We supply floor-care products to a large appliance manufacturer, which reopens our price every year.
It wants a small round robot vacuum for hard floors at the bottom of its range, and we need a design to quote from.

1. We expect to make 200,000 a year. Our works price must be €7.50 or less, battery included, and the customer will ask for 3 % off each year.
2. Bought items must be common types with at least two sources.
3. It is to be no more than 260 mm across and 75 mm high on the floor, and under 500 g.
4. It lifts dust, lint and hair from level hard floors, in a strip at least 45 mm wide, with 300 Pa of suction. It carries 20 g of dust and cloth.
5. It travels at 0.15 to 0.25 m/s and gets away from walls and furniture without help.
6. It runs for 1.1 hours on a charge, from a 3.7 V rechargeable supply, and draws 2.8 W.
7. It charges at 5 V, 0.5 A from the customer's micro-USB B lead, whose plug body is 10.6 × 8.5 mm.
8. It carries the customer's microfibre cloth, which clings to hook tape. The 5 mm pile must brush the floor.
9. A child's finger (IEC 61032 probe 19, 5.6 mm across) must not reach the fan.
10. The owner empties it without tools. A repairer changes the battery with one cross-head screwdriver.
11. The drive wheels must be covered in the carton.
12. Our plant has injection moulding up to 400 t, a toolroom, ultrasonic welding, pad printing and assembly lines. Regular suppliers cover castings, springs, turned, stamped and headed metal, rubber, foam, extrusions, sheet metal, circuit boards, wiring, motors and batteries.

**Design reasoning**

**What €7.50 leaves room for**

The price decides the steering. Two driven wheels with a motor each would steer well, but they need a second gearbox, a controller and bump sensors. One motor with a reversing clutch still needs something to sense the wall. I use one drive motor in a mechanism that steers itself when blocked, and a second motor for the fan. A slide switch is the only control.

**A turret that walks away from the wall**

Two 22 mm wheels are fast on one axle in a turret that swivels without limit, 69 mm ahead of centre. A vertical spindle on the swivel's axis drives the axle through a 1:1 mitre pair. The spindle can turn the axle or carry the turret round. While the tyres grip, they hold the heading and the body trails behind on two idlers.

The pieces add up to an estimated 430 g, or 4.2 N, against a planned 400 g. With the centre of mass near the middle, the turret carries 4.2 × 61.5 / 130.5 = 2.0 N. The wheels sit 11.8 and 7.8 mm from the swivel's axis, so the inner one carries 2.0 × 11.8 / 19.6 = 1.2 N. At a friction of 0.8 it grips with 0.96 N.

The spindle's reaction loads the inner tyre with (11.8 + 11) / 19.6 = 1.16 times the total pull. It therefore skids at about 0.8 N, and the outer tyre walks the turret round until the robot can move. Normal drag, cloth included, must stay below that.

**Getting 0.8 N from a toy motor**

At 0.2 m/s a 22 mm wheel turns at 174 rpm. A common 130-frame motor gives 0.8 mN·m at 5,000 rpm, so the ratio should be near 29. A single-start worm on a 30-tooth wheel does this in one stage, where spur gears would need two or more. Speed would come to 5,000 / 30 = 167 rpm, or 0.19 m/s.

With a full cell and no drag, that grows to 0.19 / (1 − 0.8 / 3.5) × 4.2 / 3.7 = 0.28 m/s, past the 0.25 allowed. The motor is therefore wound with 14 % more turns, which brings its free speed at 3.7 V from 6,480 down to 5,700 rpm. It gives the same 0.8 mN·m at 4,200 rpm, so the wheels turn at 140 rpm, or 0.16 m/s.

The worm's lead angle is 5.7° and I expect an efficiency near 0.38. The wheels then get 0.8 × 30 × 0.38 = 9 mN·m, which is 0.8 N at the tyre. Stall torque is 3.1 mN·m, nearly four times the rated value, so the tyre skids long before the motor stops.

The worm and pinion are acetal and run against PA6 gears in grease. A turned brass worm would cost more for a tooth load of only 9 / 7.5 = 1.2 N. The turret's 6 mm journal turns in a sleeve of the gearbox with 0.2 mm of play, and a greased steel washer takes the weight on a small land. Plain bearings suffice at 140 rpm. The motor stays on the base, so no wire crosses the swivel.

**Fan over box, within 75 mm**

Side by side, the fan housing (65 mm) and the dust box's tunnel (49 mm) take 114 mm of length. That could fit a 260 mm body but needs a bigger shell. Stacked, they take 65 mm of length and the shell comes down to 230 mm. The height limit allows it: the box's lid is at 14.5 mm, the fan housing's roof at 27.5 mm, the upright motor's tags at 55.9 mm and the shell's top at 59 mm. With 6 mm under the base, it stands 65 mm high.

The box slides out sideways on ledges of the base, held by two moulded spring catches. A box that lifts out of the top would have the fan in its way.

The impeller is 52 mm across and turns at 10,500 rpm, a tip speed of 28.6 m/s. Then ρu² is 980 Pa, and an open wheel with backward blades should give about 0.3 of that, or 294 Pa, which is short of the 300 Pa asked. The slot's mouth is 15 × 54 mm, and a silicone flap behind it wipes the floor. Air passes a felt filter and a foam seal, then enters the fan through a guard with 3.6 mm gaps. It leaves by ten vents 2.2 mm wide.

Four props on the fan housing end 0.3 mm under the shell's crown. A hand on top bears on them before it can reach the motor's tags.

**One cell and a small board**

The run needs 2.8 × 1.1 = 3.1 Wh. One 18650 cell of 1,200 mAh holds 4.4 Wh and weighs 38 g, which helps the 500 g limit. It lies across the body near the idlers, under a clamp with a foam pad.

The board carries the charger, cell protection and a resettable fuse for each motor. A stalled fan takes 1.8 A and its fuse trips by 1.5 A; a stalled drive takes 0.54 A and its fuse trips by 0.4 A. Cell, switch and both motors have four unlike plugs, so none can go in the wrong socket. The switch's and the motors' leads pass between forks on the fan housing's roof.

**Processes for 200,000 a year**

At this volume steel moulds pay, so almost every structural piece is moulded. ABS serves for most: it is stiff and takes tapping screws. Most walls are about 1.5 mm, with 0.6 to 1.5° of draft. The shell is gated at its rim to keep the crown clean. The transit cap is polypropylene because its skirt must spring.

Spindle, axle and idler pins are cold headed from wire. Their shoulders and collars set where most of the pressed gears and wheels stop, so the presses need few gauges. Turning them would waste metal and time. Filter, seal, cell pad and hook pads are die-cut, and the flap is cut from an extrusion.

**Building it and opening it again**

The drive unit is built apart. The spindle goes through the turret, washer and gearbox, and the worm wheel is pressed on while the turret is still open, so that the spindle's foot can stand on an anvil. Then come the axle, turret cover, motor and lid.

The base receives idlers, switch, tunnel, fan unit, drive unit, cell and board in turn, from above; only the switch's slider and two of the tunnel's screws go in from below. The shell closes it with eight screws from below. All 38 tapping screws are one size. A repairer removes those eight and the clamp's two, and pulls one plug to change the cell.

**Check against the brief**

- Volume: the processes suit it. The largest piece, the shell, covers 415 cm² and at 0.5 t/cm² needs about 210 t of the plant's 400 t.
- Price: not costed, nor is the 3 % off each year; both need a priced parts list before we quote. The single drive motor, the lack of a controller, the moulded worm, the headed shafts and the one size of tapping screw serve it; the floor sensors count against it.
- Two sources: cell, switch, connectors and the motors' frame are common types; purchasing must confirm. The drive motor's winding and both knurled shafts are made to order, so two makers must quote for them.
- Size: met, 230 mm across and 65 mm high.
- Mass: met on the estimate of 430 g; to be weighed.
- Strip: met, 54 mm at the mouth and 49 mm at the throat.
- Suction of 300 Pa: missed on paper at 294 Pa, before the filter's loss and the cell's falling voltage. The impeller's size, speed or blades must change, and the 2.8 W leaves little for it. Pick-up: to be tested.
- Load of 20 g: met as weight, since it adds 5 %. The box holds an estimated 55 ml; to be tested with lint.
- Speed: 0.16 m/s at the rated load and 3.7 V. Without drag, a full cell gives 5,700 × 4.2 / 3.7 / 30 = 216 rpm, or 0.25 m/s. The rated load takes 1,480 rpm off the motor, so at about 3.5 V, near the end of a run, it still makes (5,700 × 3.5 / 3.7 − 1,480) / 30 = 130 rpm, or 0.15 m/s. Not shown, with nothing to spare at either end for the spread between motors. The drive motor needs a regulated voltage or a closer speed tolerance, to be settled before release; to be tested.
- Getting away from walls: to be tested. On a very slick floor, or with a dry swivel, it may repeat one circuit.
- Power: 0.73 A × 3.7 V = 2.7 W at the motors' ratings, which leaves 0.1 W for the floor sensors; to be tested with them.
- Run: 1.1 h uses 0.80 Ah of 1.2 Ah; met on paper, to be tested.
- Charging lead: met; the port is 11.6 × 9.4 mm for a plug of 10.6 × 8.5 mm, and the charger is specified for 5 V, 0.5 A.
- Cloth: in recesses 0.4 mm deep the pads would end 4.9 mm above the floor, so 5 mm of pile would reach by only 0.1 mm, which tolerances can take away. They sit 1 mm lower, on seats raised 0.6 mm from the base, and the pile reaches by 1.1 mm; the drag this adds counts toward the 0.8 N. To be tested.
- Finger probe: met, with 3.6 mm gaps at the inlet and 2.2 mm vents.
- Emptying: by hand, but the catches' pull and fatigue have to be worked out.
- Battery change: met, with ten cross-head screws of one size and one plug.
- Wheels covered: met; the cap clears them by 2.3 mm.

Safety at stairs is missed: it could fall on someone below. Floor sensors round the base must cut the drive motor at a drop; their places, the stopping distance and the cost have to be worked out.

I accept some limits for the price. It can't clean along a wall's edge. The turret runs only 2 mm above the floor, so raised thresholds will stop it.

The model that follows doesn't yet have the floor sensors, the stronger impeller or the closer control of the drive motor's speed. Please hold its release for all three; the sensors also change the base's mould.

design.py (build123d, millimetres) builds the pieces and their assembly, and ends with product, the parts list, where each made piece names the folder of its shop programs. Its other words: bodies: what moves as one, the first standing still; joins: how the copies of a body hold; joints: a tree, each at 0 in the pose drawn; holds_by: the pair that keeps a setting, or hand, or load; loose: taken away before the rest moves; stops: copies that meet at the end of a range; couples: gears, screws, belts and cables; followers: pushed along until they touch; cables: drawn only; order: each copy with the way it comes from, and how far; show: about six seconds of the product at work; comes_out: pulls right out; limbs: a latch, tab or flap that bends as part of its piece; yearly: how many are made in a year; spec: the ratings, loads, sizes and flows of such a product; drives: what moves each axis; tools: tool points with their payload. Part 1 of 2:

FILE: design.py
"""Round bump-and-go floor sweeper.

Sizes stand in the robot's own frame: x forward, y to the left, z from the underside of the base into the robot."""
import math
from itertools import accumulate

from build123d import *


# Mouldings and screws
WALL = 1.5
DRAFT, RIB_DRAFT = 1.0, 0.6
SCREW_D, SCREW_L, SCREW_HEAD_D, SCREW_HEAD_H = 2.6, 8, 4.9, 2.16
PILOT_D, CLEAR_D, BOSS_D = 2.1, 2.9, 5.5
EAR_D, SPIGOT_D, SPIGOT_H = 8.2, 5.8, 1.2
WELL_D = 5.2
SHAFT_D, TIGHT, RUN_D = 2, 0.02, 2.2  # hubs are pressed on knurls that swell the wire by 0.15 and are drawn plain
PRESS_D = SHAFT_D - TIGHT
LEAD_IN, PIN_CHAMFER, CRUSH = 0.3, 0.2, 0.1

# Shell
SHELL_R, SHELL_WALL, SHELL_RIM_Z, SHELL_DRAFT = 115, 1.6, 2.5, 1.5
HEIGHT = 59
CASE_BOSS_D, CASE_RIB_T = 5.2, 1.25
SHOULDER_Z, SHOULDER_R, DOME_START, DOME_R = 44, 20, 62, 200
VENTS, VENT_W, VENT_PITCH, VENT_Z0, VENT_Z1 = 10, 2.2, 4.4, 17.5, 25.5
PORT_W, PORT_H, LAMP_HOLE_D, LAMP_HOLE_Z = 11.6, 9.4, 2.5, 20.5  # the port takes a micro-USB B plug of 10.6 x 8.5

# Base
BASE_R, FLOOR, RIM_Z, BASE_EDGE = 112.5, 1.8, 8, 0.8
CASE_SCREWS, CASE_R, CASE_ANGLE = 8, 101.5, 22.5
CASE_Z, POST_Z = 32, 8  # where the shell's bosses and the tunnel's posts stand
POSTS = [(36, -16), (-36, -16)]
GATE_AT, GATE_RING_D, GATE_D = (41.5, 52), 7, 4
DIMPLES, DIMPLE_D, DIMPLE_H = [(45.5, -52), (11.5, 84.5), (-42.5, 51.5), (-42.5, -51.5)], 2.4, 0.3
RIB_T, RIB_Z, LONG_RIB_Y0, LONG_RIB_X = 1.2, 6, 48.5, 17
PAD_L, PAD_W, PAD_T, PAD_CORNER, PAD_SEAT = 20, 10, 1.5, 0.5, 0.6  # they take a microfibre cloth with 5 mm of pile, which brushes the floor
PADS = [(-39, 84.5, 0), (-39, -84.5, 0), (-85.5, 28.5, 0), (-85.5, -28.5, 0), (-32.5, 48.5, 90), (-32.5, 0, 90), (-32.5, -48.5, 90)]

# Idlers
IDLER_X, IDLER_Y, IDLER_Z = -61.5, 61.5, 4
IDLERS = [(IDLER_X, IDLER_Y), (IDLER_X, -IDLER_Y)]
IDLER_D, IDLER_W, IDLER_PIN_D, IDLER_PIN_L = 20, 7, 3, 20
IDLER_COLLAR_D, IDLER_COLLAR_T = 4.6, 0.9
RIDE_HEIGHT = IDLER_D / 2 - IDLER_Z
WINDOW_L, WINDOW_W = 22, 13
SEAT_L, SEAT_W = 23.2, 6
HOOD_EAR_X, LOW_BOSS_Z = 15, 9.2

# Turret and transit cap
TURRET_X, RECESS_R = 69, 23.75
CAP_R, CAP_PROUD, CAP_PLUG, CAP_WALL, CAP_TAPER, CAP_EDGE, CAP_PLAY = 22.7, 9.5, 4.5, 1.2, 8, 2, 0.35
CAP_GRIP, CAP_PARTING = 0.5, 3.1
TURRET_R, TURRET_Z0, TURRET_Z1, TURRET_WALL = 20.3, -4, 18, 1.4
JOURNAL_D, JOURNAL_PLAY, JOURNAL_Z1, LAND_D = 6, 0.2, 28.5, 8.6
WASHER_D, WASHER_BORE, WASHER_T, WASHER_Z = 11, 6.4, 0.5, 18.5
TURRET_SCREWS = [(13, 0), (-13, 0)]

# Steering. Both wheels are fast on the axle, so the turret can turn on the floor only by skidding a tyre. It therefore holds its line,
# and the body, which swivels freely on it, falls in behind like a trailer. At a pull of about 0.8 N (tyres' friction 0.8) the inner tyre
# skids, and the outer one walks the turret round until the robot can move again. The pinion's lever, the wheel's radius of 11 mm,
# is longer than the inner wheel's offset
WHEEL_D, WHEEL_W, RIM_D, RIDGE_H, WEB_T, TYRE_STRETCH = 22, 5, 17, 0.5, 1.4, 0.35
TYRE_D = WHEEL_D - 0.6  # as moulded and drawn; stretched on its rim it grows to the wheel's diameter
OUTER_WHEEL_Y, INNER_WHEEL_Y, WHEEL_HUB_D, WHEEL_HUB_L = 11.8, -7.8, 6, 6
WHEEL_YS = [OUTER_WHEEL_Y, INNER_WHEEL_Y]
AXLE_Z = WHEEL_D / 2 - RIDE_HEIGHT
AXLE_D, GEAR_SEAT_D, AXLE_TAIL_Y = 3.5, 2.5, -13.3
BEARING_T, AXLE_FLOAT, TAIL_BEARING_Y = 1.3, 0.2, -12.2

# Gear train: a worm of 30 to 1 and a mitre pair, greased
WORM_MODULE, WORM_PITCH_D, WORM_L, WORM_TEETH, WORM_WHEEL_W = 0.5, 5, 8, 30, 4
MITRE_MODULE, MITRE_TEETH, MITRE_DEDENDUM, MITRE_BACKLASH = 0.7, 12, 1.4, 0.13
PRESSURE_ANGLE, BACKLASH, HUB_D = 20, 0.08, 4.6
WORM_Y = (WORM_PITCH_D + WORM_MODULE * WORM_TEETH) / 2 + 0.05
MITRE_TOE, MITRE_BACK, PINION_HUB = 3.2, 5.7, 7.7  # from the point where the two axes cross
CROWN_HUB = OUTER_WHEEL_Y - WHEEL_HUB_L / 2
CROWN_SHOULDER, CROWN_SHOULDER_D = CROWN_HUB - BEARING_T - AXLE_FLOAT, 6.4
JOURNAL_Z0 = AXLE_Z + PINION_HUB + 0.15
SPINDLE_D, SPINDLE_Z, SPINDLE_L = 3, AXLE_Z + MITRE_TOE, 30

# 130-frame motor
CAN_D, CAN_FLATS, CAN_L = 20.4, 15.4, 25.1
NOSE_D, NOSE_L, TAIL_L, DRIVE_SHAFT_OUT, FAN_SHAFT_OUT = 6.15, 1.6, 2.1, 11.8, 8
MOTOR_HOLES, TAG_X, TAG_Y, TAG_L = 12.4, 7.6, 1.7, 3.3
CAPACITOR_DROP = 1  # on the fan motor it is soldered so much lower than the tips of the tags
MOTOR_SCREW_D, MOTOR_SCREW_L, MOTOR_SCREW_HEAD_D, MOTOR_SCREW_HEAD_H, MOTOR_THREAD_L = 2, 3, 4, 1.6, 2.2  # ISO 7045

# Gearbox, in its own frame: the spindle at the origin, the motor along +x
GEARBOX_ANGLE = -60
GEARBOX_Z, MOTOR_Z, LID_Z = 19, 28.5, 36.5
MOTOR_X, SADDLES = 9, (14, 29)
WORM_WHEEL_Z0, WORM_WHEEL_Z1 = MOTOR_Z + WORM_WHEEL_W / 2 - WEB_T, 34  # the ends of its hub
SLEEVE_Z, LID_BEARING_Z = WORM_WHEEL_Z0 - 0.3, WORM_WHEEL_Z1 + 0.5
GEARBOX_OUTLINE = [(-15.5, -15.5), (10, -15.5), (35.8, -10), (35.8, 22.2), (-15.5, 22.2)]
GEARBOX_DISC_R, GEARBOX_EAR_R, GEARBOX_EAR_ANGLE = 24, 28.2, 80
LID_SCREWS = [(-9.5, -9.5), (-9.5, 16), (21.5, -6)]

# Dust box
BOX_W, BOX_END_Y, BOX_R, BOX_CORNER = 38, 42, 114.2, 3
FLANGE_W, FLANGE_END_Y, FLANGE_Z, END_R0, END_R1 = 45.4, 45.5, FLOOR, 113, 114.8  # the flange rests on the base's floor
BOX_Z = 13
BOX_TOP, BOX_PLAY = BOX_Z + WALL, 0.3
SLOT_X, SLOT_W, SLOT_L, SLOT_BEVEL = 8.5, 15, 54, 2.4
SILL_Z, CHIMNEY_Z, DEFLECTOR_ANGLE = 4.6, 9.2, 22
FLAP_X, FLAP_L, FLAP_T = -0.8, 66, 1.5
FLAP_IN, FLAP_GROOVE_W, FLAP_WEB, FLAP_BOW, FLAP_WIPE = 3, 1.2, 0.5, 1.3, 0.3
FLAP_PROUD = RIDE_HEIGHT + FLAP_WIPE
RAMP_Y, RAMP_DROP = -90, 1.6
ARROW_Y0, ARROW_Y1, ARROW_TIP_Y, ARROW_W, ARROW_HEAD_W = -84.5, -99.5, -109.5, 11, 15.5
GRIP_GROOVES, GRIP_PITCH, GRIP_W, GRIP_H = 7, 2, 1, 0.4
CATCH_ROOT_Y, CATCH_Y, CATCH_T, CATCH_W, CATCH_H, CATCH_L = -87, -103, 2.2, 4.2, 1.3, 5
SNAP_YS, SNAP_W, SNAP_Z, SNAP_BARB, SNAP_WINDOW_H = (31, -70), 6, 6.6, 0.6, 2.4
SNAP_CREST_Z = SNAP_Z + 0.1 - SNAP_BARB
LIP_W = BOX_W - 2 * WALL - 0.3
FILTER_W, FILTER_L, FILTER_T, FILTER_CORNER, FILTER_LAP = 31, 46, 1, 2, 2.5

# Tunnel and fan
TUNNEL_W, TUNNEL_END_Y, TUNNEL_R = 49.4, 47.6, 112.2
SEAL_W, SEAL_L, SEAL_WEB, SEAL_T, SEAL_SQUEEZE, SEAL_CORNER = 34, 49, 3, 2, 0.55, 4.5
TUNNEL_Z = BOX_TOP + SEAL_T - SEAL_SQUEEZE
RUNNER_Z, RUNNER_X = BOX_TOP + BOX_PLAY, 20.5
TUNNEL_TOP = TUNNEL_Z + WALL
EAR_X = 28.4
TUNNEL_SCREWS = [(0, 51.3), (EAR_X, 33), (-EAR_X, 33), (EAR_X, -99), (-EAR_X, -99)]
FAN_SCREWS = [(0, 36.2), (EAR_X, -27), (-EAR_X, -27), (EAR_X, -86), (-EAR_X, -86)]
FAN_R, FAN_Z, INLET_D, COLLAR_H = 32.5, 26, 24, 12
GUARD_BAR_W, GUARD_HUB_D, GUARD_BORE = 1.5, 6.6, 3.4
GUARD_RING_D = (INLET_D + GUARD_HUB_D) / 2
FAN_TOP = FAN_Z + WALL
PROP_R, PROP_ANGLE, PROP_D, PROP_Z = 13, 40, 3, HEIGHT - SHELL_WALL - 0.3
PROP_ANGLES = [turn + side * PROP_ANGLE for turn in (0, 180) for side in (1, -1)]
IMPELLER_D, IMPELLER_H, IMPELLER_GAP, BLADES, BLADE_T, EYE_R = 52, 6.6, 1, 8, 1.2, 10
IMPELLER_Z, DISH_R = TUNNEL_TOP + IMPELLER_GAP, 9.2
WIRE_D, WIRE_GUIDES = 1.3, {"fan": (-29, 0), "switch": (0, -48), "drive": (0, 26)}

# Slide switch
SWITCH_X, SWITCH_Y, SWITCH_TRAVEL = 39.75, -40, 3.5
SWITCH_WINDOW_L, SWITCH_WINDOW_W = 12.5, 6.6
KNOB_L, KNOB_W, KNOB_T, KNOB_OFFSET, KNOB_GAP = 13, 8.5, 1.6, -1.7, 0.3
SWITCH_Z, SWITCH_L, SWITCH_W, SWITCH_H = 5.7, 15, 7.4, 7.5
BRACKET_L, BRACKET_T, BRACKET_HOLES, LEVER_W, LEVER_L, SWITCH_PIN_PITCH, SWITCH_PIN_L = 23, 0.5, 19, 4, 5, 4, 4.5
SWITCH_EAR_Y = 9.6
PLUG_SLOT_W = 6.4  # the cover's slot passes the switch's plug, a JST XHP-2 of 7.3 x 5.7

# Cell and board
CELL_D, CELL_L, CELL_X, CELL_Z = 18.6, 67, IDLER_X, 12  # an 18650 with welded tabs and a thermistor under its outer sleeve
CRADLE_W, BAY_L = 22.4, CELL_L + 1
CLAMP_L, CLAMP_DRAFT, CLAMP_EARS = 28, 3, [(15.4, -8), (-15.4, 8)]
CELL_PAD_W, CELL_PAD_L, CELL_PAD_T, CELL_PAD_SQUEEZE, CELL_PAD_CORNER = 12, 24, 3, 1, 1
CLAMP_ROOF_Z = CELL_Z + CELL_D / 2 + CELL_PAD_T - CELL_PAD_SQUEEZE
BOARD_X, BOARD_Z, BOARD_L, BOARD_W, BOARD_T = -96.2, 10, 30, 44, 1.6
BOARD_FRONT_CORNER, BOARD_REAR_CORNER = 2, 6
BOARD_TOP = BOARD_Z + BOARD_T
BOARD_HOLES, BOARD_RESTS = [(-9.5, 13.5), (-9.5, -13.5)], [(6.5, 19.5), (6.5, -19.5)]
USB_X, USB_W, USB_H, USB_L = -15.7, 7.5, 2.5, 5  # micro-USB B receptacle; USB_X is its mouth
JST = {"XH": (2.5, 4.9, 5.75, 7, 9.8), "PH": (2, 3.9, 4.5, 6, 8)}  # pitch; a socket's length beyond its end pins, width and height; height with the plug
SOCKETS = {"cell": ("XH", 3, -15.5), "switch": ("XH", 2, -3), "fan": ("PH", 2, 7.5), "drive": ("PH", 3, 16)}  # series, ways, y: no two take the same plug
SOCKET_X = 11
USB_PIN_X, SOCKET_PIN_X = USB_X + 3.45, SOCKET_X + 0.55

ON_FLOOR = (Align.CENTER, Align.CENTER, Align.MIN)
HANGING = (Align.CENTER, Align.CENTER, Align.MAX)


def slope(angle):
    return math.tan(math.radians(angle))


def polar(radius, angle, x=0):
    return (x + radius * math.cos(math.radians(angle)), radius * math.sin(math.radians(angle)))


def shifted(points, x, y=0):
    return [(x + u, y + v) for u, v in points]


def socket_pins(name):
    """The y of each pin of a socket on the board, from pin 1."""
    series, ways, y = SOCKETS[name]
    return [y + ((ways - 1) / 2 - k) * JST[series][0] for k in range(ways)]


CASE_ANGLES = [CASE_ANGLE + k * 360 / CASE_SCREWS for k in range(CASE_SCREWS)]
CASE_SPOTS = [polar(CASE_R, a) for a in CASE_ANGLES]
GEARBOX_EARS = [polar(GEARBOX_EAR_R, GEARBOX_EAR_ANGLE + 120 * k) for k in range(3)]
GEARBOX_SCREWS = [polar(GEARBOX_EAR_R, GEARBOX_ANGLE + GEARBOX_EAR_ANGLE + 120 * k, TURRET_X) for k in range(3)]
HOOD_SCREWS = [(x + side * HOOD_EAR_X, y) for x, y in IDLERS for side in (1, -1)]
SWITCH_SCREWS = [(SWITCH_X, SWITCH_Y + side * SWITCH_EAR_Y) for side in (1, -1)]
CLAMP_SCREWS = shifted(CLAMP_EARS, CELL_X)
BOARD_SCREWS = shifted(BOARD_HOLES, BOARD_X)


# Features that the mouldings share. Each works on the part being built, at the current locations.

def drafted(sketch, z0, z1, angle=DRAFT, mode=Mode.ADD):
    """Extrudes a sketch from z0 to z1, narrowing toward z1."""
    way = math.copysign(1, z1 - z0)
    solids = []
    for face in sketch.faces():
        solid = Solid.extrude(face.moved(Pos(Z=z0)), (0, 0, z1 - z0))
        sides = [f for f in solid.faces() if abs(f.normal_at().Z) < 0.5]
        solids.append(solid.draft(sides, Plane((0, 0, z0), z_dir=(0, 0, way)), angle))
    add(solids, mode=mode)


def block(length, width, z0, z1, corner=0, angle=DRAFT, mode=Mode.ADD):
    """A drafted rectangle, length by width at z0."""
    with BuildSketch() as outline:
        RectangleRounded(length, width, corner) if corner else Rectangle(length, width)
    drafted(outline.sketch, z0, z1, angle, mode)


def post(d, z0, z1, angle=RIB_DRAFT, mode=Mode.ADD):
    """A drafted round post from its root at z0 to its tip at z1, d across at the tip."""
    root = d / 2 + abs(z1 - z0) * slope(angle)
    with Locations((0, 0, min(z0, z1))):
        Cone(*((root, d / 2) if z1 > z0 else (d / 2, root)), abs(z1 - z0), align=ON_FLOOR, mode=mode)


def rod(d, z0, z1, mode=Mode.ADD):
    with Locations((0, 0, min(z0, z1))):
        Cylinder(d / 2, abs(z1 - z0), align=ON_FLOOR, mode=mode)


def bore(d, z0, z1, mode=Mode.SUBTRACT):
    """A cored hole with a lead-in at its mouth, z1."""
    rod(d, z0, z1, mode)
    post(d, z1, z1 - math.copysign(LEAD_IN, z1 - z0), 45, mode)


def pilot(z0, z1):
    """A drafted pilot hole for a tapping screw, with its mouth at z1."""
    post(PILOT_D + 0.05 - 2 * abs(z1 - z0) * slope(RIB_DRAFT), z1, z0, RIB_DRAFT, Mode.SUBTRACT)
    post(PILOT_D - 0.1, z1, z1 - math.copysign(LEAD_IN + 0.1, z1 - z0), 45, Mode.SUBTRACT)


def boss(z0, z1):
    """A screw boss, cored down to the wall that it stands on."""
    post(BOSS_D, z0, z1)
    pilot(z0, z1)


def ear(z):
    """A screw hole through a plate whose underside is at z, with a spigot that sits over the boss."""
    rod(EAR_D - 0.2, z - SPIGOT_H, z)
    post(SPIGOT_D, z - SPIGOT_H, z, 5, Mode.SUBTRACT)
    rod(CLEAR_D, z, z + WALL, Mode.SUBTRACT)


def cup_ear(z0, z):
    """Hollows an ear that reaches down to z0, so that it sits over a boss whose top is at z."""
    post(SPIGOT_D, z0, z, DRAFT, Mode.SUBTRACT)
    rod(CLEAR_D, z, z + WALL, Mode.SUBTRACT)


def well(z0, z):
    """A screw well sunk in from the outside face at z0; the mating boss stands in its top, at z."""
    post(EAR_D, z0 + 1, z + SPIGOT_H)
    post(WELL_D, z0, z - WALL, RIB_DRAFT, Mode.SUBTRACT)
    rod(CLEAR_D, z - WALL, z, Mode.SUBTRACT)
    post(SPIGOT_D, z + SPIGOT_H, z, 5, Mode.SUBTRACT)


def turned(points, rounds=(), mode=Mode.ADD):
    """Revolves a section of (radius, z) points about z; rounds: (index of a point, radius)."""
    with BuildSketch(Plane.XZ) as section:
        Polygon(*points, align=None)
        for k, radius in rounds:
            fillet(section.vertices().sort_by_distance((*points[k], 0))[0], radius)
    add(revolve(section.sketch, Axis.Z, mode=Mode.PRIVATE), mode=mode)


def drawer_outline(width, end_y, radius, corner):
    """A strip that runs from end_y out to the right rim."""
    with BuildSketch() as outline:
        with Locations((0, end_y)):
            RectangleRounded(width, 2 * SHELL_R, corner, align=(Align.CENTER, Align.MAX))
        Circle(radius, mode=Mode.INTERSECT)
    return outline.sketch


def can_outline(play=0.0):
    with BuildSketch() as outline:
        Circle(CAN_D / 2 + play)
        Rectangle(2 * CAN_D, CAN_FLATS + 2 * play, mode=Mode.INTERSECT)
    return outline.sketch


def half_tooth(module, teeth, r, backlash=BACKLASH):
    """Half the angle that an involute tooth spans at radius r."""
    pitch_r = module * teeth / 2
    base_r = pitch_r * math.cos(math.radians(PRESSURE_ANGLE))

    def involute(radius):
        a = math.acos(min(1, base_r / radius))
        return math.tan(a) - a

    return math.degrees((math.pi * module / 2 - backlash) / (2 * pitch_r) + involute(pitch_r) - involute(r))


def gear_outline(module, teeth):
    """An involute spur gear with a tooth on +x."""
    pitch_r = module * teeth / 2
    base_r, tip_r, root_r = pitch_r * math.cos(math.radians(PRESSURE_ANGLE)), pitch_r + module, pitch_r - 1.25 * module

    def half(r):
        return half_tooth(module, teeth, r)

    start = max(base_r, root_r)
    radii = [start + (tip_r - start) * f for f in (0, 0.1, 0.3, 0.6, 1)]
    with BuildSketch() as outline:
        with BuildLine():
            for k in range(teeth):
                mid, step = k * 360 / teeth, 360 / teeth
                for side in (-1, 1):
                    Spline([polar(r, mid + side * half(r)) for r in radii])
                    if root_r < start:
                        Line(polar(root_r, mid + side * half(start)), polar(start, mid + side * half(start)))
                ThreePointArc(polar(tip_r, mid - half(tip_r)), polar(tip_r, mid), polar(tip_r, mid + half(tip_r)))
                ThreePointArc(polar(root_r, mid + half(start)), polar(root_r, mid + step / 2), polar(root_r, mid + step - half(start)))
        make_face()
    return outline.sketch


def mitre_gear():
    """A straight bevel gear of 45 degrees without hub or bore, with its apex at the origin and a gap on +x."""
    m, lean = MITRE_MODULE, math.sqrt(0.5)
    pitch_r, teeth = m * MITRE_TEETH / 2, MITRE_TEETH / lean  # its teeth are those of a spur gear that lies on the back cone
    cone = pitch_r / lean
    base_r, root_r = cone * math.cos(math.radians(PRESSURE_ANGLE)), cone - MITRE_DEDENDUM * m
    flank = [polar(r, 180 / teeth - half_tooth(m, teeth, r, MITRE_BACKLASH), -cone) for r in (root_r, *[base_r + (cone + 1.2 * m - base_r) * f for f in (0, 0.1, 0.3, 0.6, 1)])]
    with BuildPart() as gap:
        for f in (0.55, 1.3):
            with BuildSketch(Plane((f * pitch_r, 0, f * pitch_r), x_dir=(1, 0, -1), z_dir=(1, 0, 1))):
                with BuildLine():
                    left, right = [[(f * x, side * f * y) for x, y in flank] for side in (1, -1)]
                    Polyline(left[1], left[0], right[0], right[1])
                    Spline(left[1:])
                    Spline(right[1:])
                    Line(left[-1], right[-1])
                make_face()
        loft()
    tip, root = [(pitch_r + h * lean, pitch_r - h * lean) for h in (m, -MITRE_DEDENDUM * m)]
    toe = MITRE_TOE / root[1]
    with BuildPart() as gear:
        turned([(0, MITRE_TOE), (toe * root[0] - 0.1, MITRE_TOE), (toe * tip[0], toe * tip[1]), tip, (tip[0] - 0.03, MITRE_BACK), (0, MITRE_BACK)])
        with PolarLocations(0, MITRE_TEETH):
            add(gap.part, mode=Mode.SUBTRACT)
    return gear.part


def stepped_shaft(steps):
    """The section of a headed shaft from its (diameter, z0, z1) steps, with chamfered ends."""
    side = [(d / 2, z) for d, z0, z1 in steps for z in (z0, z1)]
    (r0, z0), (r1, z1), c = side[0], side[-1], PIN_CHAMFER
    return [(0, z0), (r0 - c, z0), (r0, z0 + c), *side[1:-1], (r1, z1 - c), (r1 - c, z1), (0, z1)]


# The case

def shell_section(inset):
    """Points and rounds of the shell's section, inset from the outside."""
    r = SHELL_R - (SHOULDER_Z - SHELL_RIM_Z) * slope(SHELL_DRAFT)
    fall = math.atan2(HEIGHT - SHOULDER_Z, r - DOME_START)
    drop = inset * (1 - math.sin(fall)) / math.cos(fall)
    points = [(0, SHELL_RIM_Z), (SHELL_R - inset, SHELL_RIM_Z), (r - inset, SHOULDER_Z - drop),
              (DOME_START - inset * math.tan(fall / 2), HEIGHT - inset), (0, HEIGHT - inset)]
    return points, [(2, SHOULDER_R - inset), (3, DOME_R - inset)]


def make_shell():
    with BuildPart() as room:
        turned(*shell_section(SHELL_WALL))
        with PolarLocations(CASE_R, CASE_SCREWS, CASE_ANGLE):
            post(CASE_BOSS_D, HEIGHT - 8, CASE_Z, RIB_DRAFT, Mode.SUBTRACT)
            with Locations((8, 0)):
                block(13, CASE_RIB_T, HEIGHT - 8, CASE_Z + 2, angle=RIB_DRAFT, mode=Mode.SUBTRACT)
    with BuildPart() as shell:
        turned(*shell_section(0))
        add(room.part, mode=Mode.SUBTRACT)
        with Locations(*CASE_SPOTS):
            pilot(SHOULDER_Z + 0.8, CASE_Z)
        # Notch for the dust box
        with Locations((0, -SHELL_R)):
            block(FLANGE_W + 1.4, 16, 0, RUNNER_Z + 0.1, mode=Mode.SUBTRACT)
        # Vents above it
        with BuildSketch(Plane.XZ.offset(SHELL_R)):
            with Locations((0, (VENT_Z0 + VENT_Z1) / 2)), GridLocations(VENT_PITCH, 0, VENTS, 1):
                SlotOverall(VENT_Z1 - VENT_Z0, VENT_W, rotation=90)
        extrude(amount=-8, mode=Mode.SUBTRACT)
        # Charging port at the rear, and a hole that shows the charger's lamps
        with BuildSketch(Plane.YZ.offset(-SHELL_R)):
            with Locations((0, BOARD_TOP + USB_H / 2)):
                RectangleRounded(PORT_W, PORT_H, 1.5)
            with Locations((0, LAMP_HOLE_Z)):
                Circle(LAMP_HOLE_D / 2)
        extrude(amount=5, mode=Mode.SUBTRACT)
    return shell.part


def make_base():
    lean = (RIM_Z - FLOOR) * slope(DRAFT)
    with BuildPart() as base:
        turned([(0, 0), (BASE_R, 0), (BASE_R, FLOOR), (BASE_R - lean, RIM_Z), (BASE_R - WALL + lean, RIM_Z), (BASE_R - WALL, FLOOR), (0, FLOOR)], [(1, BASE_EDGE)])

        # Opening for the dust box, with a ledge on each side
        extrude(drawer_outline(BOX_W + 2 * BOX_PLAY, BOX_END_Y + 0.1, SHELL_R, BOX_CORNER), amount=FLOOR, mode=Mode.SUBTRACT)
        with Locations((0, -BASE_R)):
            block(TUNNEL_W + 0.8, 20, RIM_Z, FLOOR, mode=Mode.SUBTRACT)

        # Ribs
        with PolarLocations((CASE_R + BASE_R) / 2 + 1, CASE_SCREWS, CASE_ANGLE):
            block(BASE_R - CASE_R - 4, RIB_T, FLOOR, RIB_Z, angle=RIB_DRAFT)
        rib_end = math.sqrt((BASE_R - WALL / 2) ** 2 - LONG_RIB_X ** 2)
        with Locations(*[(side * LONG_RIB_X, (LONG_RIB_Y0 + rib_end) / 2) for side in (1, -1)]):
            block(RIB_T, rib_end - LONG_RIB_Y0, FLOOR, RIB_Z, angle=RIB_DRAFT)
        for x, y in (CASE_SPOTS[0], CASE_SPOTS[-1]):
            span, angle = math.hypot(x - TURRET_X, y), math.degrees(math.atan2(y, x - TURRET_X))
            with Locations(Location(polar((span + CAP_R) / 2, angle, TURRET_X), angle)):
                block(span - CAP_R, RIB_T, FLOOR, RIB_Z - 0.5, angle=RIB_DRAFT)

        # Recess round the turret; seat for the cap and wall up to the gearbox
        throat = CAP_R - 1.3
        with Locations((TURRET_X, 0)):
            turned([(0, 1), (RECESS_R + WALL, 1), (RECESS_R + WALL, 2.8), (CAP_R + WALL, 3.2), (CAP_R + WALL, CAP_PLUG + WALL),
                    (throat + WALL, CAP_PLUG + WALL + 0.3), (throat + WALL - 0.2, GEARBOX_Z), (0, GEARBOX_Z)])
            turned([(0, 0), (RECESS_R, 0), (RECESS_R, 1.2), (CAP_R, 1.7), (CAP_R, CAP_PLUG), (throat, CAP_PLUG), (throat - 0.2, GEARBOX_Z), (0, GEARBOX_Z)], mode=Mode.SUBTRACT)

        # Idler windows and the lower half seats of their pins
        with Locations(*IDLERS):
            block(WINDOW_L + 2 * WALL, WINDOW_W + 2 * WALL, FLOOR, IDLER_Z, 1.5)
            block(SEAT_W, SEAT_L, FLOOR, IDLER_Z, 1)
            block(WINDOW_L + 0.1, WINDOW_W + 0.1, IDLER_Z, 0, 0.6, mode=Mode.SUBTRACT)
            with Locations((0, 0, IDLER_Z)):
                Cylinder(IDLER_PIN_D / 2 + 0.1, IDLER_PIN_L + 0.4, rotation=(90, 0, 0), mode=Mode.SUBTRACT)

        # Cradle for the cell, with two saddles
        with Locations((CELL_X, 0)):
            block(CRADLE_W, BAY_L + 2 * WALL, FLOOR, CELL_Z, 1.5, RIB_DRAFT)
            block(CRADLE_W - 2 * WALL + 0.2, BAY_L + 0.2, CELL_Z, FLOOR, angle=RIB_DRAFT, mode=Mode.SUBTRACT)
            with GridLocations(0, 40, 1, 2):
                block(CRADLE_W - WALL, RIB_T, FLOOR, CELL_Z - 4, angle=RIB_DRAFT)
            with Locations((0, 0, CELL_Z)):
                Cylinder(CELL_D / 2, 50, rotation=(90, 0, 0), mode=Mode.SUBTRACT)

        # Switch window; pegs for the switch's bracket
        with Locations((SWITCH_X, SWITCH_Y)):
            Box(SWITCH_WINDOW_L, SWITCH_WINDOW_W, FLOOR, align=ON_FLOOR, mode=Mode.SUBTRACT)
            with GridLocations(BRACKET_HOLES, 0, 2, 1):
                post(3.4, FLOOR, SWITCH_Z)
                post(1.8, SWITCH_Z, SWITCH_Z + 1, 3)

        # Screw wells
        with Locations(*CASE_SPOTS):
            well(0, CASE_Z)
        with Locations(*POSTS):
            well(0, POST_Z)

        # Bosses and rests
        for spots, top in ((GEARBOX_SCREWS, GEARBOX_Z), (TUNNEL_SCREWS, TUNNEL_Z), (HOOD_SCREWS + SWITCH_SCREWS, LOW_BOSS_Z), (CLAMP_SCREWS, CELL_Z), (BOARD_SCREWS, BOARD_Z)):
            with Locations(*spots):
                boss(FLOOR, top)
        with Locations(*shifted(BOARD_RESTS, BOARD_X)):
            post(2.4, FLOOR, BOARD_Z)

        # Raised seats for the mop pads, which bring the cloth's pile down to the floor
        with Locations(*[Location((x, y), turn) for x, y, turn in PADS]):
            block(PAD_L + 0.6, PAD_W + 0.6, 0, -PAD_SEAT, 0.6)

        # Recesses for the gate's ring and four dimples
        with BuildSketch():
            with Locations(*DIMPLES):
                Circle(DIMPLE_D / 2)
            with Locations(GATE_AT):
                Circle(GATE_RING_D / 2)
                Circle(GATE_D / 2, mode=Mode.SUBTRACT)
        extrude(amount=DIMPLE_H, mode=Mode.SUBTRACT)
    return base.part


def make_cap():
    r, w, rib = CAP_R - CAP_PLAY, CAP_WALL, 0.9
    top_r = r - CAP_PROUD * slope(CAP_TAPER)
    with BuildPart() as cap:
        turned([(0, -CAP_PROUD), (top_r, -CAP_PROUD), (r - 0.05, 0), (r, 2), (r, CAP_PLUG - LEAD_IN), (r - LEAD_IN, CAP_PLUG),
                (r - w + 0.1, CAP_PLUG), (r - w, 0), (top_r - w + 0.15, w - CAP_PROUD), (0, w - CAP_PROUD)], [(1, CAP_EDGE), (8, CAP_EDGE - w)])
        # Three ribs that grip in the base's seat and spring the skirt in; it pulls off at about 5 N
        with PolarLocations(CAP_R + CAP_GRIP - rib, 3, 60):
            rod(2 * rib, 1.8, CAP_PARTING)
            with Locations((0, 0, CAP_PARTING)):
                Cone(rib, rib / 3, 1, align=ON_FLOOR)
    return cap.part


def make_pad():
    with BuildPart() as pad:
        with BuildSketch():
            RectangleRounded(PAD_L, PAD_W, PAD_CORNER)
        extrude(amount=PAD_T)
    return pad.part


# Idlers

def make_idler_wheel():
    r, half, rim = IDLER_D / 2, IDLER_W / 2, IDLER_D / 2 - 1.7
    hub = half - IDLER_COLLAR_T
    side = [(3, hub), (3.05, WEB_T / 2), (rim - 0.05, WEB_T / 2), (rim, half), (r - 0.4, half), (r - 0.06, half - 0.4)]
    with BuildPart() as wheel:
        turned([(0, hub), *side, (r, 0), *[(x, -z) for x, z in side[::-1]], (0, -hub)])
        for z in (-2.3, -0.9, 0.9, 2.3):
            turned([(r + 0.1, z - 0.4), (r - 0.2, z - 0.1), (r - 0.2, z + 0.1), (r + 0.1, z + 0.4)], mode=Mode.SUBTRACT)
        for end in (hub, -hub):
            bore(IDLER_PIN_D - 0.03, 0, end)
    return wheel.part


def idler_pin_section():
    end, collar = IDLER_PIN_L / 2, IDLER_W / 2 - IDLER_COLLAR_T
    return stepped_shaft([(IDLER_PIN_D, -end, collar), (IDLER_COLLAR_D, collar, IDLER_W / 2), (IDLER_PIN_D, IDLER_W / 2, end)])


def make_idler_pin():
    """Knurled under the wheel, whose hub stops on the collar."""
    with BuildPart() as pin:
        turned(idler_pin_section())
    return pin.part


def make_hood():
    def arch(radius, width, corner):
        with BuildSketch() as section:
            Polygon((0, -width / 2 - 0.4), (radius, -width / 2 + 0.4), (radius, width / 2 - 0.4), (0, width / 2 + 0.4), align=None)
            fillet(section.vertices().group_by(Axis.X)[-1], corner)
        return section.sketch.moved(Pos(Z=IDLER_Z))

    pin = Axis((0, 0, IDLER_Z), (0, -1, 0))
    with BuildPart() as hood:
        revolve(arch(WINDOW_L / 2 + WALL, WINDOW_W + 2 * WALL, 2.5), pin, 180)
        block(2 * HOOD_EAR_X + EAR_D + 0.4, EAR_D + 0.4, IDLER_Z, LOW_BOSS_Z + WALL, EAR_D / 2)
        block(SEAT_W, SEAT_L, IDLER_Z, IDLER_Z + 3, 1)
        revolve(arch(WINDOW_L / 2, WINDOW_W, 1), pin, 180, mode=Mode.SUBTRACT)
        with Locations((0, 0, IDLER_Z)):
            Cylinder(IDLER_PIN_D / 2 + 0.1, IDLER_PIN_L + 0.4, rotation=(90, 0, 0), mode=Mode.SUBTRACT)
        with GridLocations(2 * HOOD_EAR_X, 0, 2, 1):
            cup_ear(IDLER_Z, LOW_BOSS_Z)
    return hood.part


# Dust box

def ramp(lift):
    """The side view of what the dust box's face loses as it falls away toward the rim."""
    end = -SHELL_R - 1
    with BuildSketch(Plane.YZ) as side:
        with BuildLine():
            TangentArc((RAMP_Y, lift), (end, lift + RAMP_DROP), tangent=(-1, 0))
            Polyline((end, lift + RAMP_DROP), (end, -1), (RAMP_Y, -1), (RAMP_Y, lift))
        make_face()
    return side.sketch


def deflector(reach, length, z0, z1, past):
    """A hood over the slot that rises toward the rear, where it is open."""
    rear = SLOT_X - SLOT_W / 2 + SLOT_BEVEL
    with BuildPart() as hood:
        with Locations((rear + (reach - past) / 2, 0)):
            block(reach + past, length, z0, BOX_Z)
        split(bisect_by=Plane((rear, 0, z1), z_dir=(slope(DEFLECTOR_ANGLE), 0, 1)), keep=Keep.BOTTOM)
    return hood.part


def make_dust_tray():
    edge, throat_w, throat_l = FLANGE_W / 2, SLOT_W - 2 * SLOT_BEVEL, SLOT_L - 2 * SLOT_BEVEL
    with BuildPart() as room:
        drafted(drawer_outline(BOX_W - 2 * WALL + 0.2, BOX_END_Y - WALL + 0.1, END_R0 + 0.1, BOX_CORNER - WALL), BOX_Z, WALL, RIB_DRAFT)
        extrude(ramp(WALL), amount=BOX_W, both=True, mode=Mode.SUBTRACT)
    with BuildPart() as tray:
        # Face, flange, walls and the end plate that closes the notch in the shell
        extrude(drawer_outline(BOX_W, BOX_END_Y, BOX_R, BOX_CORNER), amount=FLANGE_Z)
        extrude(drawer_outline(FLANGE_W, FLANGE_END_Y, BOX_R, BOX_CORNER).moved(Pos(Z=FLANGE_Z)), amount=WALL)
        drafted(drawer_outline(BOX_W, BOX_END_Y, BOX_R, BOX_CORNER), FLANGE_Z, BOX_Z, RIB_DRAFT)
        with BuildSketch(mode=Mode.PRIVATE) as end_plate:
            add(drawer_outline(FLANGE_W, 0, END_R1, BOX_CORNER))
            Circle(END_R0, mode=Mode.SUBTRACT)
        drafted(end_plate.sketch, FLANGE_Z, BOX_TOP, RIB_DRAFT)
        add(room.part, mode=Mode.SUBTRACT)

        # Thumb grip: an arrow that stays level where the face falls away
        extrude(ramp(0), amount=BOX_W, both=True, mode=Mode.SUBTRACT)
        with BuildSketch():
            side = [(ARROW_W / 2, ARROW_Y0), (ARROW_W / 2, ARROW_Y1), (ARROW_HEAD_W / 2, ARROW_Y1)]
            Polygon(*[(-x, y) for x, y in side], (0, ARROW_TIP_Y), *side[::-1], align=None)
        extrude(amount=WALL)
        with BuildSketch():
            with Locations((0, (ARROW_Y0 + ARROW_Y1) / 2 + 0.5)), GridLocations(0, GRIP_PITCH, 1, GRIP_GROOVES):
                Rectangle(ARROW_W, GRIP_W)
        extrude(amount=GRIP_H, mode=Mode.SUBTRACT)

        # Suction slot with its bevelled mouth; sill, deflector and the flap's groove
        with Locations((SLOT_X, 0)):
            block(SLOT_W + 1.2, SLOT_L + 1.2, 1, 3.6, 2, 45)
            block(throat_w + 2 * WALL, throat_l + 2 * WALL, 1, SILL_Z, 1.5)
        add(deflector(throat_w + WALL - 0.2, throat_l + 2 * WALL - 0.2, SILL_Z, CHIMNEY_Z + WALL, 0))
        with Locations((FLAP_X, 0)):
            block(FLAP_T + 2.8, FLAP_L + 2.8, 1, FLAP_IN + 1.3, 1)
            Box(FLAP_GROOVE_W, FLAP_L + 0.4, FLAP_IN, align=ON_FLOOR, mode=Mode.SUBTRACT)
            block(FLAP_GROOVE_W + 2 * LEAD_IN, FLAP_L + 0.4 + 2 * LEAD_IN, 0, LEAD_IN, angle=45, mode=Mode.SUBTRACT)
        with Locations((SLOT_X, 0)):
            block(SLOT_W, SLOT_L, 0, SLOT_BEVEL, angle=45, mode=Mode.SUBTRACT)
            block(throat_w, throat_l, SLOT_BEVEL, SILL_Z, mode=Mode.SUBTRACT)
        add(deflector(throat_w - 0.05, throat_l - 0.08, SILL_Z, CHIMNEY_Z, 1), mode=Mode.SUBTRACT)

        # A spring catch in each side of the flange
        tip = CATCH_Y - CATCH_L / 2
        with BuildSketch(Plane.XY.offset(FLANGE_Z)):
            Polygon((BOX_W / 2, CATCH_ROOT_Y), (BOX_W / 2, tip - 1.6), (edge + 1, tip - 1.6), (edge + 1, tip), (edge - CATCH_T, tip), (edge - CATCH_T, CATCH_ROOT_Y), align=None)
            mirror(about=Plane.YZ)
        extrude(amount=WALL, dir=(0, 0, 1), mode=Mode.SUBTRACT)
        with BuildSketch(mode=Mode.PRIVATE) as catches:
            wall, back, heel = BOX_W / 2 - WALL / 2, edge - CATCH_T, CATCH_ROOT_Y + CATCH_T
            Polygon((back, tip), (edge, tip), (edge + CATCH_H, CATCH_Y - 0.6), (edge + CATCH_H, CATCH_Y), (edge, tip + CATCH_L),
                    (edge, heel), (wall, heel), (wall, CATCH_ROOT_Y), (back, CATCH_ROOT_Y), align=None)
            mirror(about=Plane.YZ)
        drafted(catches.sketch, FLANGE_Z, FLANGE_Z + CATCH_W, RIB_DRAFT)

        # Windows for the lid's snaps
        with Locations(*[(0, y, SNAP_Z) for y in SNAP_YS]):
            Box(BOX_W + 1, SNAP_W + 0.6, SNAP_WINDOW_H, align=HANGING, mode=Mode.SUBTRACT)
    return tray.part


def make_dust_lid():
    lip_t, lip_z = 1.2, BOX_Z - 1.5
    lip_y, lip_r, x = BOX_END_Y - WALL - 0.15, END_R0 - 0.3, LIP_W / 2
    with BuildPart() as lid:
        with BuildSketch(Plane.XY.offset(lip_z)):
            add(drawer_outline(LIP_W, lip_y, lip_r, 2))
            add(drawer_outline(LIP_W - 2 * lip_t, lip_y - lip_t, lip_r - lip_t, 0.8), mode=Mode.SUBTRACT)
        extrude(amount=BOX_Z - lip_z)
        extrude(drawer_outline(FLANGE_W, FLANGE_END_Y, lip_r, BOX_CORNER).moved(Pos(Z=BOX_Z)), amount=WALL)
        # Lead-in that lifts the seal
        with BuildSketch(Plane.YZ):
            Polygon((FLANGE_END_Y - 3, BOX_TOP), (FLANGE_END_Y, BOX_TOP - SEAL_SQUEEZE - 0.1), (FLANGE_END_Y, BOX_TOP), align=None)
        extrude(amount=FLANGE_W, both=True, mode=Mode.SUBTRACT)
        # Grille over the filter, bevelled where the seal slides across it
        bar, bevel = 2, 0.6
        pane_w, pane_l = (FILTER_W - 2 * FILTER_LAP - bar) / 2, (FILTER_L - 2 * FILTER_LAP - 2 * bar) / 3
        with GridLocations(pane_w + bar, pane_l + bar, 2, 3):
            block(pane_w + 2 * bevel, pane_l + 2 * bevel, BOX_TOP, BOX_TOP - bevel, 1 + bevel, 45, Mode.SUBTRACT)
            block(pane_w, pane_l, BOX_TOP - bevel, BOX_Z, 1, mode=Mode.SUBTRACT)
        # Four snaps, cut free from the lip; their 45 degree ramps let go when the lid is lifted by its edge
        arm_t, foot = 1, SNAP_Z - SNAP_WINDOW_H + 0.1
        for y in SNAP_YS:
            with Locations((0, y, BOX_Z)):
                Box(BOX_W, SNAP_W + 2, BOX_Z - lip_z, align=HANGING, mode=Mode.SUBTRACT)
            with BuildSketch(Plane.XZ.offset(-y)):
                Polygon((x - arm_t, BOX_Z), (x - arm_t + 0.15, foot), (x - 0.1, foot), (x + SNAP_BARB, SNAP_CREST_Z - 0.2), (x + SNAP_BARB, SNAP_CREST_Z),
                        (x, SNAP_CREST_Z + SNAP_BARB), (x, BOX_Z), align=None)
                mirror(about=Plane.YZ)
            extrude(amount=SNAP_W / 2, both=True)
    return lid.part


def make_filter():
    with BuildPart() as felt:
        with BuildSketch():
            RectangleRounded(FILTER_W, FILTER_L, FILTER_CORNER)
        extrude(amount=FILTER_T)
    return felt.part


def flap_section():
    """A foot that wedges in the tray, a thin bowed web and a round edge. The web gives upward as well as fore and aft, so the edge
    wipes the floor with 0.05 N and takes under 0.5 N of the robot's weight when it backs over a tile's lip."""
    edge = FLAP_T / 2 - FLAP_PROUD
    with BuildSketch() as section:
        with Locations((0, FLAP_IN / 2)):
            RectangleRounded(FLAP_T, FLAP_IN, LEAD_IN)
        with BuildLine(mode=Mode.PRIVATE) as bow:
            ThreePointArc((-FLAP_WEB / 2, FLAP_WEB), (FLAP_BOW, edge / 2), (0, edge))
        SlotArc(bow.line.edge(), FLAP_WEB)
        with Locations((0, edge)):
            Circle(FLAP_T / 2)
    return section.sketch


def make_flap():
    with BuildPart() as flap:
        extrude(Plane.XZ * flap_section(), amount=FLAP_L / 2, both=True)
    return flap.part


# Tunnel and fan

def ear_tabs(spots):
    """Tabs that tie each ear to the plate beside it."""
    with BuildSketch() as tabs:
        for x, y in spots:
            root = (math.copysign(TUNNEL_W / 2 - 4, x), y) if x else (0, y - 8)
            with Locations(Location(((x + root[0]) / 2, (y + root[1]) / 2), 0 if x else 90)):
                SlotCenterToCenter(math.dist((x, y), root), EAR_D)
    return tabs.sketch


def tunnel_outline(inset=0.0, radius=TUNNEL_R):
    return drawer_outline(TUNNEL_W - 2 * inset, TUNNEL_END_Y - inset, radius, 4.5 - inset)


def fan_outline(inset=0.0, radius=TUNNEL_R):
    with BuildSketch() as outline:
        add(drawer_outline(TUNNEL_W - 2 * inset, 0, radius, 1))
        Circle(FAN_R - inset)
        fillet(outline.vertices().filter_by(lambda v: -FAN_R < v.Y < -10), 2 + inset)
    return outline.sketch


def make_tunnel():
    with BuildPart() as tunnel:
        drafted(tunnel_outline(), TUNNEL_Z, FLOOR, RIB_DRAFT)
        drafted(tunnel_outline(WALL - 0.05, SHELL_R + 5), FLOOR, TUNNEL_Z, RIB_DRAFT, Mode.SUBTRACT)
        # Notches for the dust box's catches
        with Locations((0, CATCH_Y - 0.1)):
            block(TUNNEL_W + 2, CATCH_L - 1, FLOOR, FLANGE_Z + CATCH_W + 0.6, mode=Mode.SUBTRACT)
        # Roof, which is the floor of the fan chamber and of the duct
        with BuildSketch(Plane.XY.offset(TUNNEL_Z)):
            add(tunnel_outline())
            add(fan_outline())
            add(ear_tabs(TUNNEL_SCREWS + FAN_SCREWS + POSTS))
        extrude(amount=WALL)
        # Runners over the dust box's lid
        with Locations(*[(side * RUNNER_X, (FLANGE_END_Y + CATCH_Y) / 2) for side in (1, -1)]):
            block(RIB_T, FLANGE_END_Y - CATCH_Y, TUNNEL_Z, RUNNER_Z)
        # Inlet, with a guard whose gaps of 3.6 keep a child's finger (IEC 61032 probe 19, 5.6 across) from the impeller
        bore(INLET_D, TUNNEL_TOP, TUNNEL_Z)
        post(GUARD_RING_D + GUARD_BAR_W, TUNNEL_TOP, RUNNER_Z + 0.1)
        post(GUARD_RING_D - GUARD_BAR_W, RUNNER_Z, TUNNEL_TOP, mode=Mode.SUBTRACT)
        with PolarLocations(INLET_D / 4 + 0.5, 3, 90):
            block(INLET_D / 2 + 1, GUARD_BAR_W, TUNNEL_TOP, RUNNER_Z + 0.1)
        post(GUARD_HUB_D, TUNNEL_TOP, RUNNER_Z + 0.1)
        rod(GUARD_BORE, TUNNEL_TOP, RUNNER_Z, Mode.SUBTRACT)
        with Locations(*TUNNEL_SCREWS):
            ear(TUNNEL_Z)
        with Locations(*POSTS):
            boss(TUNNEL_Z, POST_Z)
        with Locations(*FAN_SCREWS):
            boss(TUNNEL_TOP, FAN_Z)
    return tunnel.part


def make_seal():
    """A frame round the inlet. Open-cell polyurethane foam of 5 kPa at a quarter's squeeze,
    with a slippery skin: it bears on the lid with about 2 N."""
    with BuildPart() as seal:
        with BuildSketch():
            RectangleRounded(SEAL_W, SEAL_L, SEAL_CORNER)
            RectangleRounded(SEAL_W - 2 * SEAL_WEB, SEAL_L - 2 * SEAL_WEB, SEAL_CORNER - SEAL_WEB, mode=Mode.SUBTRACT)
        extrude(amount=SEAL_T)
    return seal.part


def make_fan_housing():
    with BuildPart() as housing:
        drafted(fan_outline(), FAN_Z, TUNNEL_TOP)
        drafted(fan_outline(WALL - 0.1, SHELL_R + 5), TUNNEL_TOP, FAN_Z, mode=Mode.SUBTRACT)
        with BuildSketch(Plane.XY.offset(FAN_Z)):
            add(fan_outline())
            add(ear_tabs(FAN_SCREWS))
        extrude(amount=WALL)
        with Locations(*FAN_SCREWS):
            ear(FAN_Z)
        # Collar that guides the motor's can; its nose is the pilot, and two screws from below hold it
        top = FAN_TOP + COLLAR_H
        drafted(can_outline(WALL + 0.3).rotate(Axis.Z, 90), FAN_TOP, top)
        drafted(can_outline(0.4).rotate(Axis.Z, 90), top, FAN_TOP, mode=Mode.SUBTRACT)
        bore(NOSE_D + 0.15, FAN_Z, FAN_TOP)
        with GridLocations(0, MOTOR_HOLES, 1, 2):
            rod(MOTOR_SCREW_D + 0.3, FAN_Z, FAN_TOP, Mode.SUBTRACT)
        # Four props stand higher than the motor's tags and bear the shell's crown; gussets lead that load to the walls
        reach = FAN_R - WALL / 2
        with BuildPart(mode=Mode.PRIVATE) as gusset:
            with Locations(((PROP_R + reach) / 2, 0)):
                block(reach - PROP_R, RIB_T + 0.1, FAN_TOP, top, angle=RIB_DRAFT)
            split(bisect_by=Plane((reach, 0, FAN_TOP + 2), z_dir=(COLLAR_H - 3, 0, reach - PROP_R)), keep=Keep.BOTTOM)
        with Locations(*[Rot(Z=a) for a in PROP_ANGLES]):
            add(gusset.part)
            with Locations((PROP_R, 0)):
                post(PROP_D, FAN_TOP, PROP_Z)
        # Forks that keep the wires
        with Locations(*WIRE_GUIDES.values()), GridLocations(0, 2 * WIRE_D + 2.4, 1, 2):
            post(2, FAN_TOP, FAN_TOP + 6, DRAFT)
    return housing.part


def make_impeller():
    """Its back is dished under the heads of the motor's screws, and its blind bore seats on the end of the shaft."""
    tip_r, back = IMPELLER_D / 2 - BLADE_T / 2 - 0.1, IMPELLER_H - BLADE_T
    dish = IMPELLER_H - MOTOR_SCREW_HEAD_H
    with BuildPart() as impeller:
        rod(IMPELLER_D, back, IMPELLER_H)
        with BuildSketch(mode=Mode.PRIVATE) as blade:
            with BuildLine(mode=Mode.PRIVATE) as camber:
                RadiusArc(polar(EYE_R, 0), polar(tip_r, -50), 20)
            SlotArc(camber.line.edge(), BLADE_T)
        with PolarLocations(0, BLADES):
            drafted(blade.sketch, back, 0)
        post(2 * DISH_R + 0.8, back, dish - BLADE_T, 45)
        post(2 * DISH_R - 0.4, IMPELLER_H, dish, 45, Mode.SUBTRACT)
        for end in (0, IMPELLER_H):
            post(HUB_D + 0.4, dish, end, DRAFT)
        bore(PRESS_D, FAN_TOP - FAN_SHAFT_OUT - IMPELLER_Z, IMPELLER_H)
    return impeller.part


# Gearbox

ALONG_MOTOR = Plane((MOTOR_X, WORM_Y, MOTOR_Z), x_dir=(0, 1, 0), z_dir=(-1, 0, 0))


def gearbox_outline(inset=0.0):
    with BuildSketch() as outline:
        Polygon(*GEARBOX_OUTLINE, align=None)
        if inset:
            offset(amount=-inset, kind=Kind.INTERSECTION)
        fillet(outline.vertices().filter_by(lambda v: v.X < MOTOR_X + 5), 6 - inset)
        fillet(outline.vertices().filter_by(lambda v: v.X > MOTOR_X + CAN_L - 1), 2 - inset)
    return outline.sketch


def motor_seats(z):
    """Bulkhead and saddles from the floor or the roof at z to the motor's axis, and the room for the motor."""
    side = GEARBOX_OUTLINE[-1][1] - WALL / 2
    for x, y0 in ((MOTOR_X - 0.8, WORM_Y - 5.2), *[(x, WORM_Y - CAN_D / 2 - WALL) for x in SADDLES]):
        with Locations((x, (y0 + side) / 2)):
            block(1.4, side - y0, z, MOTOR_Z, angle=RIB_DRAFT)
    extrude(ALONG_MOTOR * can_outline(0.05), amount=-CAN_L - 0.1, mode=Mode.SUBTRACT)
    with Locations(ALONG_MOTOR.location):
        rod(NOSE_D + 0.1, -1, NOSE_L + 0.2, Mode.SUBTRACT)
    with Locations((MOTOR_X + CAN_L + 1, WORM_Y)):
        block(6, CAN_D - 1.6, MOTOR_Z, MOTOR_Z + math.copysign(4.6, z - MOTOR_Z), angle=5, mode=Mode.SUBTRACT)

def make_gearbox():
    floor = GEARBOX_Z + WALL
    with BuildPart() as gearbox:
        with BuildSketch(Plane.XY.offset(GEARBOX_Z)):
            Circle(GEARBOX_DISC_R)
            add(gearbox_outline())
            with PolarLocations(GEARBOX_EAR_R - 4, 3, GEARBOX_EAR_ANGLE):
                SlotCenterToCenter(8, EAR_D)
        extrude(amount=WALL)
        drafted(gearbox_outline(), floor, MOTOR_Z, RIB_DRAFT)
        drafted(gearbox_outline(WALL - 0.1), MOTOR_Z, floor, RIB_DRAFT, Mode.SUBTRACT)
        motor_seats(floor)
        # Sleeve in which the turret swivels
        post(JOURNAL_D + 3, floor, SLEEVE_Z)
        post(JOURNAL_D + JOURNAL_PLAY, GEARBOX_Z, SLEEVE_Z, RIB_DRAFT, Mode.SUBTRACT)
        post(JOURNAL_D + 0.3, GEARBOX_Z, GEARBOX_Z + LEAD_IN, 45, Mode.SUBTRACT)
        with Locations(*GEARBOX_EARS):
            ear(GEARBOX_Z)
        with Locations(*LID_SCREWS):
            boss(floor, LID_Z)
    return gearbox.part


def make_gearbox_lid():
    with BuildPart() as lid:
        drafted(gearbox_outline(0.08), MOTOR_Z, LID_Z + WALL, RIB_DRAFT)
        drafted(gearbox_outline(WALL), MOTOR_Z, LID_Z, RIB_DRAFT, Mode.SUBTRACT)
        motor_seats(LID_Z)
        with Locations(*LID_SCREWS):
            ear(LID_Z)
        # Upper bearing of the spindle
        post(5, LID_Z, LID_BEARING_Z)
        bore(RUN_D, LID_Z + WALL, LID_BEARING_Z)
    return lid.part


def make_worm():
    lead, tip_r, root_r = math.pi * WORM_MODULE, WORM_PITCH_D / 2 + WORM_MODULE, WORM_PITCH_D / 2 - 1.25 * WORM_MODULE

    def gap(r):
        return lead / 4 + BACKLASH / 2 + (r - WORM_PITCH_D / 2) * slope(PRESSURE_ANGLE)

    with BuildPart() as turn:
        with BuildLine() as helix:
            Helix(lead, lead, WORM_PITCH_D / 2)
        with BuildSketch(Plane.XZ):
            Polygon((root_r, -gap(root_r)), (tip_r + 0.2, -gap(tip_r + 0.2)), (tip_r + 0.2, gap(tip_r + 0.2)), (root_r, gap(root_r)), align=None)
        sweep(path=helix.line, is_frenet=True)
    with BuildPart() as worm:
        Cylinder(tip_r, WORM_L, rotation=(0, 0, 45))
        chamfer(worm.edges().filter_by(GeomType.CIRCLE), 0.8)
        for k in range(-3, 3):
            with Locations((0, 0, k * lead)):
                add(turn.part, mode=Mode.SUBTRACT)
        # A blind bore, which seats on the end of the motor's shaft
        bore(PRESS_D, DRIVE_SHAFT_OUT - MOTOR_X, -WORM_L / 2)
    return worm.part


def make_worm_wheel():
    """Dished, so that the turret's long sleeve reaches up into it."""
    half, rim_r, web = WORM_WHEEL_W / 2, WORM_MODULE * WORM_TEETH / 2 - 2, WORM_WHEEL_Z0 - MOTOR_Z
    with BuildPart() as wheel:
        extrude(gear_outline(WORM_MODULE, WORM_TEETH), amount=half, both=True)
        post(2 * rim_r, -half, web, DRAFT, Mode.SUBTRACT)
        post(HUB_D + 0.4, half, WORM_WHEEL_Z1 - MOTOR_Z)
        bore(PRESS_D, WORM_WHEEL_Z1 - MOTOR_Z, web)
    return wheel.part


def spindle_section():
    lower, upper = AXLE_Z + PINION_HUB - SPINDLE_Z, WORM_WHEEL_Z0 - SPINDLE_Z
    return stepped_shaft([(SHAFT_D, 0, lower), (SPINDLE_D, lower, upper), (SHAFT_D, upper, SPINDLE_L)])


def make_spindle():
    """The pinion and the worm wheel are each pressed on a knurled end, up to its shoulder."""
    with BuildPart() as spindle:
        turned(spindle_section())
    return spindle.part


def make_pinion():
    """Its z is the distance from the axle's axis."""
    with BuildPart() as pinion:
        add(mitre_gear())
        post(HUB_D + 0.4, MITRE_BACK, PINION_HUB)
        bore(PRESS_D, MITRE_TOE, PINION_HUB)
    return pinion.part


def make_washer():
    with BuildPart() as washer:
        rod(WASHER_D, 0, WASHER_T)
        rod(WASHER_BORE, 0, WASHER_T, Mode.SUBTRACT)
    return washer.part


# Turret

def axle_seats(z):
    """Two ribs from the roof or the floor at z, with half seats for the crown gear's hub and for the axle's tail."""
    for y, d in ((CROWN_HUB - (BEARING_T + AXLE_FLOAT) / 2, HUB_D + 0.2), (TAIL_BEARING_Y, RUN_D)):
        with BuildSketch() as rib:
            with Locations((0, y)):
                Rectangle(2 * TURRET_R, BEARING_T + 2 * abs(z - AXLE_Z) * slope(RIB_DRAFT))
            Circle(TURRET_R - TURRET_WALL + 0.3, mode=Mode.INTERSECT)
        drafted(rib.sketch, z, AXLE_Z, RIB_DRAFT)
        with Locations((0, y, AXLE_Z)):
            Cylinder(d / 2, 2 * BEARING_T, rotation=(90, 0, 0), mode=Mode.SUBTRACT)


def make_turret():
    w, top_r, roof = TURRET_WALL, TURRET_R - 0.3, TURRET_Z1 - TURRET_WALL
    with BuildPart() as turret:
        turned([(TURRET_R - w, AXLE_Z), (TURRET_R, AXLE_Z), (top_r, TURRET_Z1), (0, TURRET_Z1), (0, roof), (top_r - w, roof)], [(2, 1.5), (5, 0.4)])
        # The land for the thrust washer is small and greased like the journal: the body swivels freely, and both tyres bear
        rod(LAND_D, TURRET_Z1, WASHER_Z)
        post(JOURNAL_D, WASHER_Z, JOURNAL_Z1)
        chamfer(turret.edges().group_by(Axis.Z)[-1], LEAD_IN)
        post(JOURNAL_D, roof, JOURNAL_Z0)
        # The spindle runs in the narrow foot of this bore, and in the gearbox's lid
        post(SPINDLE_D + 0.2, JOURNAL_Z1, JOURNAL_Z0, mode=Mode.SUBTRACT)
        post(SPINDLE_D + 0.2, JOURNAL_Z0, JOURNAL_Z0 + LEAD_IN, 45, Mode.SUBTRACT)
        axle_seats(roof)
        with Locations(*TURRET_SCREWS):
            boss(roof, AXLE_Z)
    return turret.part


def make_turret_cover():
    w, low_r, floor = TURRET_WALL, TURRET_R - 0.7, TURRET_Z0 + TURRET_WALL
    with BuildPart() as cover:
        turned([(0, TURRET_Z0), (low_r, TURRET_Z0), (TURRET_R, AXLE_Z), (TURRET_R - w, AXLE_Z), (low_r - w + 0.1, floor), (0, floor)], [(1, 1.5), (4, 0.3)])
        axle_seats(floor)
        with Locations(*TURRET_SCREWS):
            well(TURRET_Z0, AXLE_Z)
        with BuildSketch(Plane.XY.offset(TURRET_Z0)):
            with Locations((0, OUTER_WHEEL_Y + 0.2), (0, INNER_WHEEL_Y)):
                RectangleRounded(17.6, WHEEL_W + 1, 0.5)
        extrude(amount=w, mode=Mode.SUBTRACT)
    return cover.part


def axle_section():
    shoulder, step = INNER_WHEEL_Y + WHEEL_HUB_L / 2, CROWN_HUB - LEAD_IN
    return stepped_shaft([(SHAFT_D, AXLE_TAIL_Y, shoulder), (AXLE_D, shoulder, MITRE_TOE), (GEAR_SEAT_D, MITRE_TOE, step), (SHAFT_D, step, OUTER_WHEEL_Y + WHEEL_HUB_L / 2)])


def make_axle():
    """Knurled under the crown gear and both wheels. The inner wheel and the gear stop on its shoulders, the outer wheel on the gear's hub."""
    with BuildPart() as axle:
        turned(axle_section())
    return axle.part
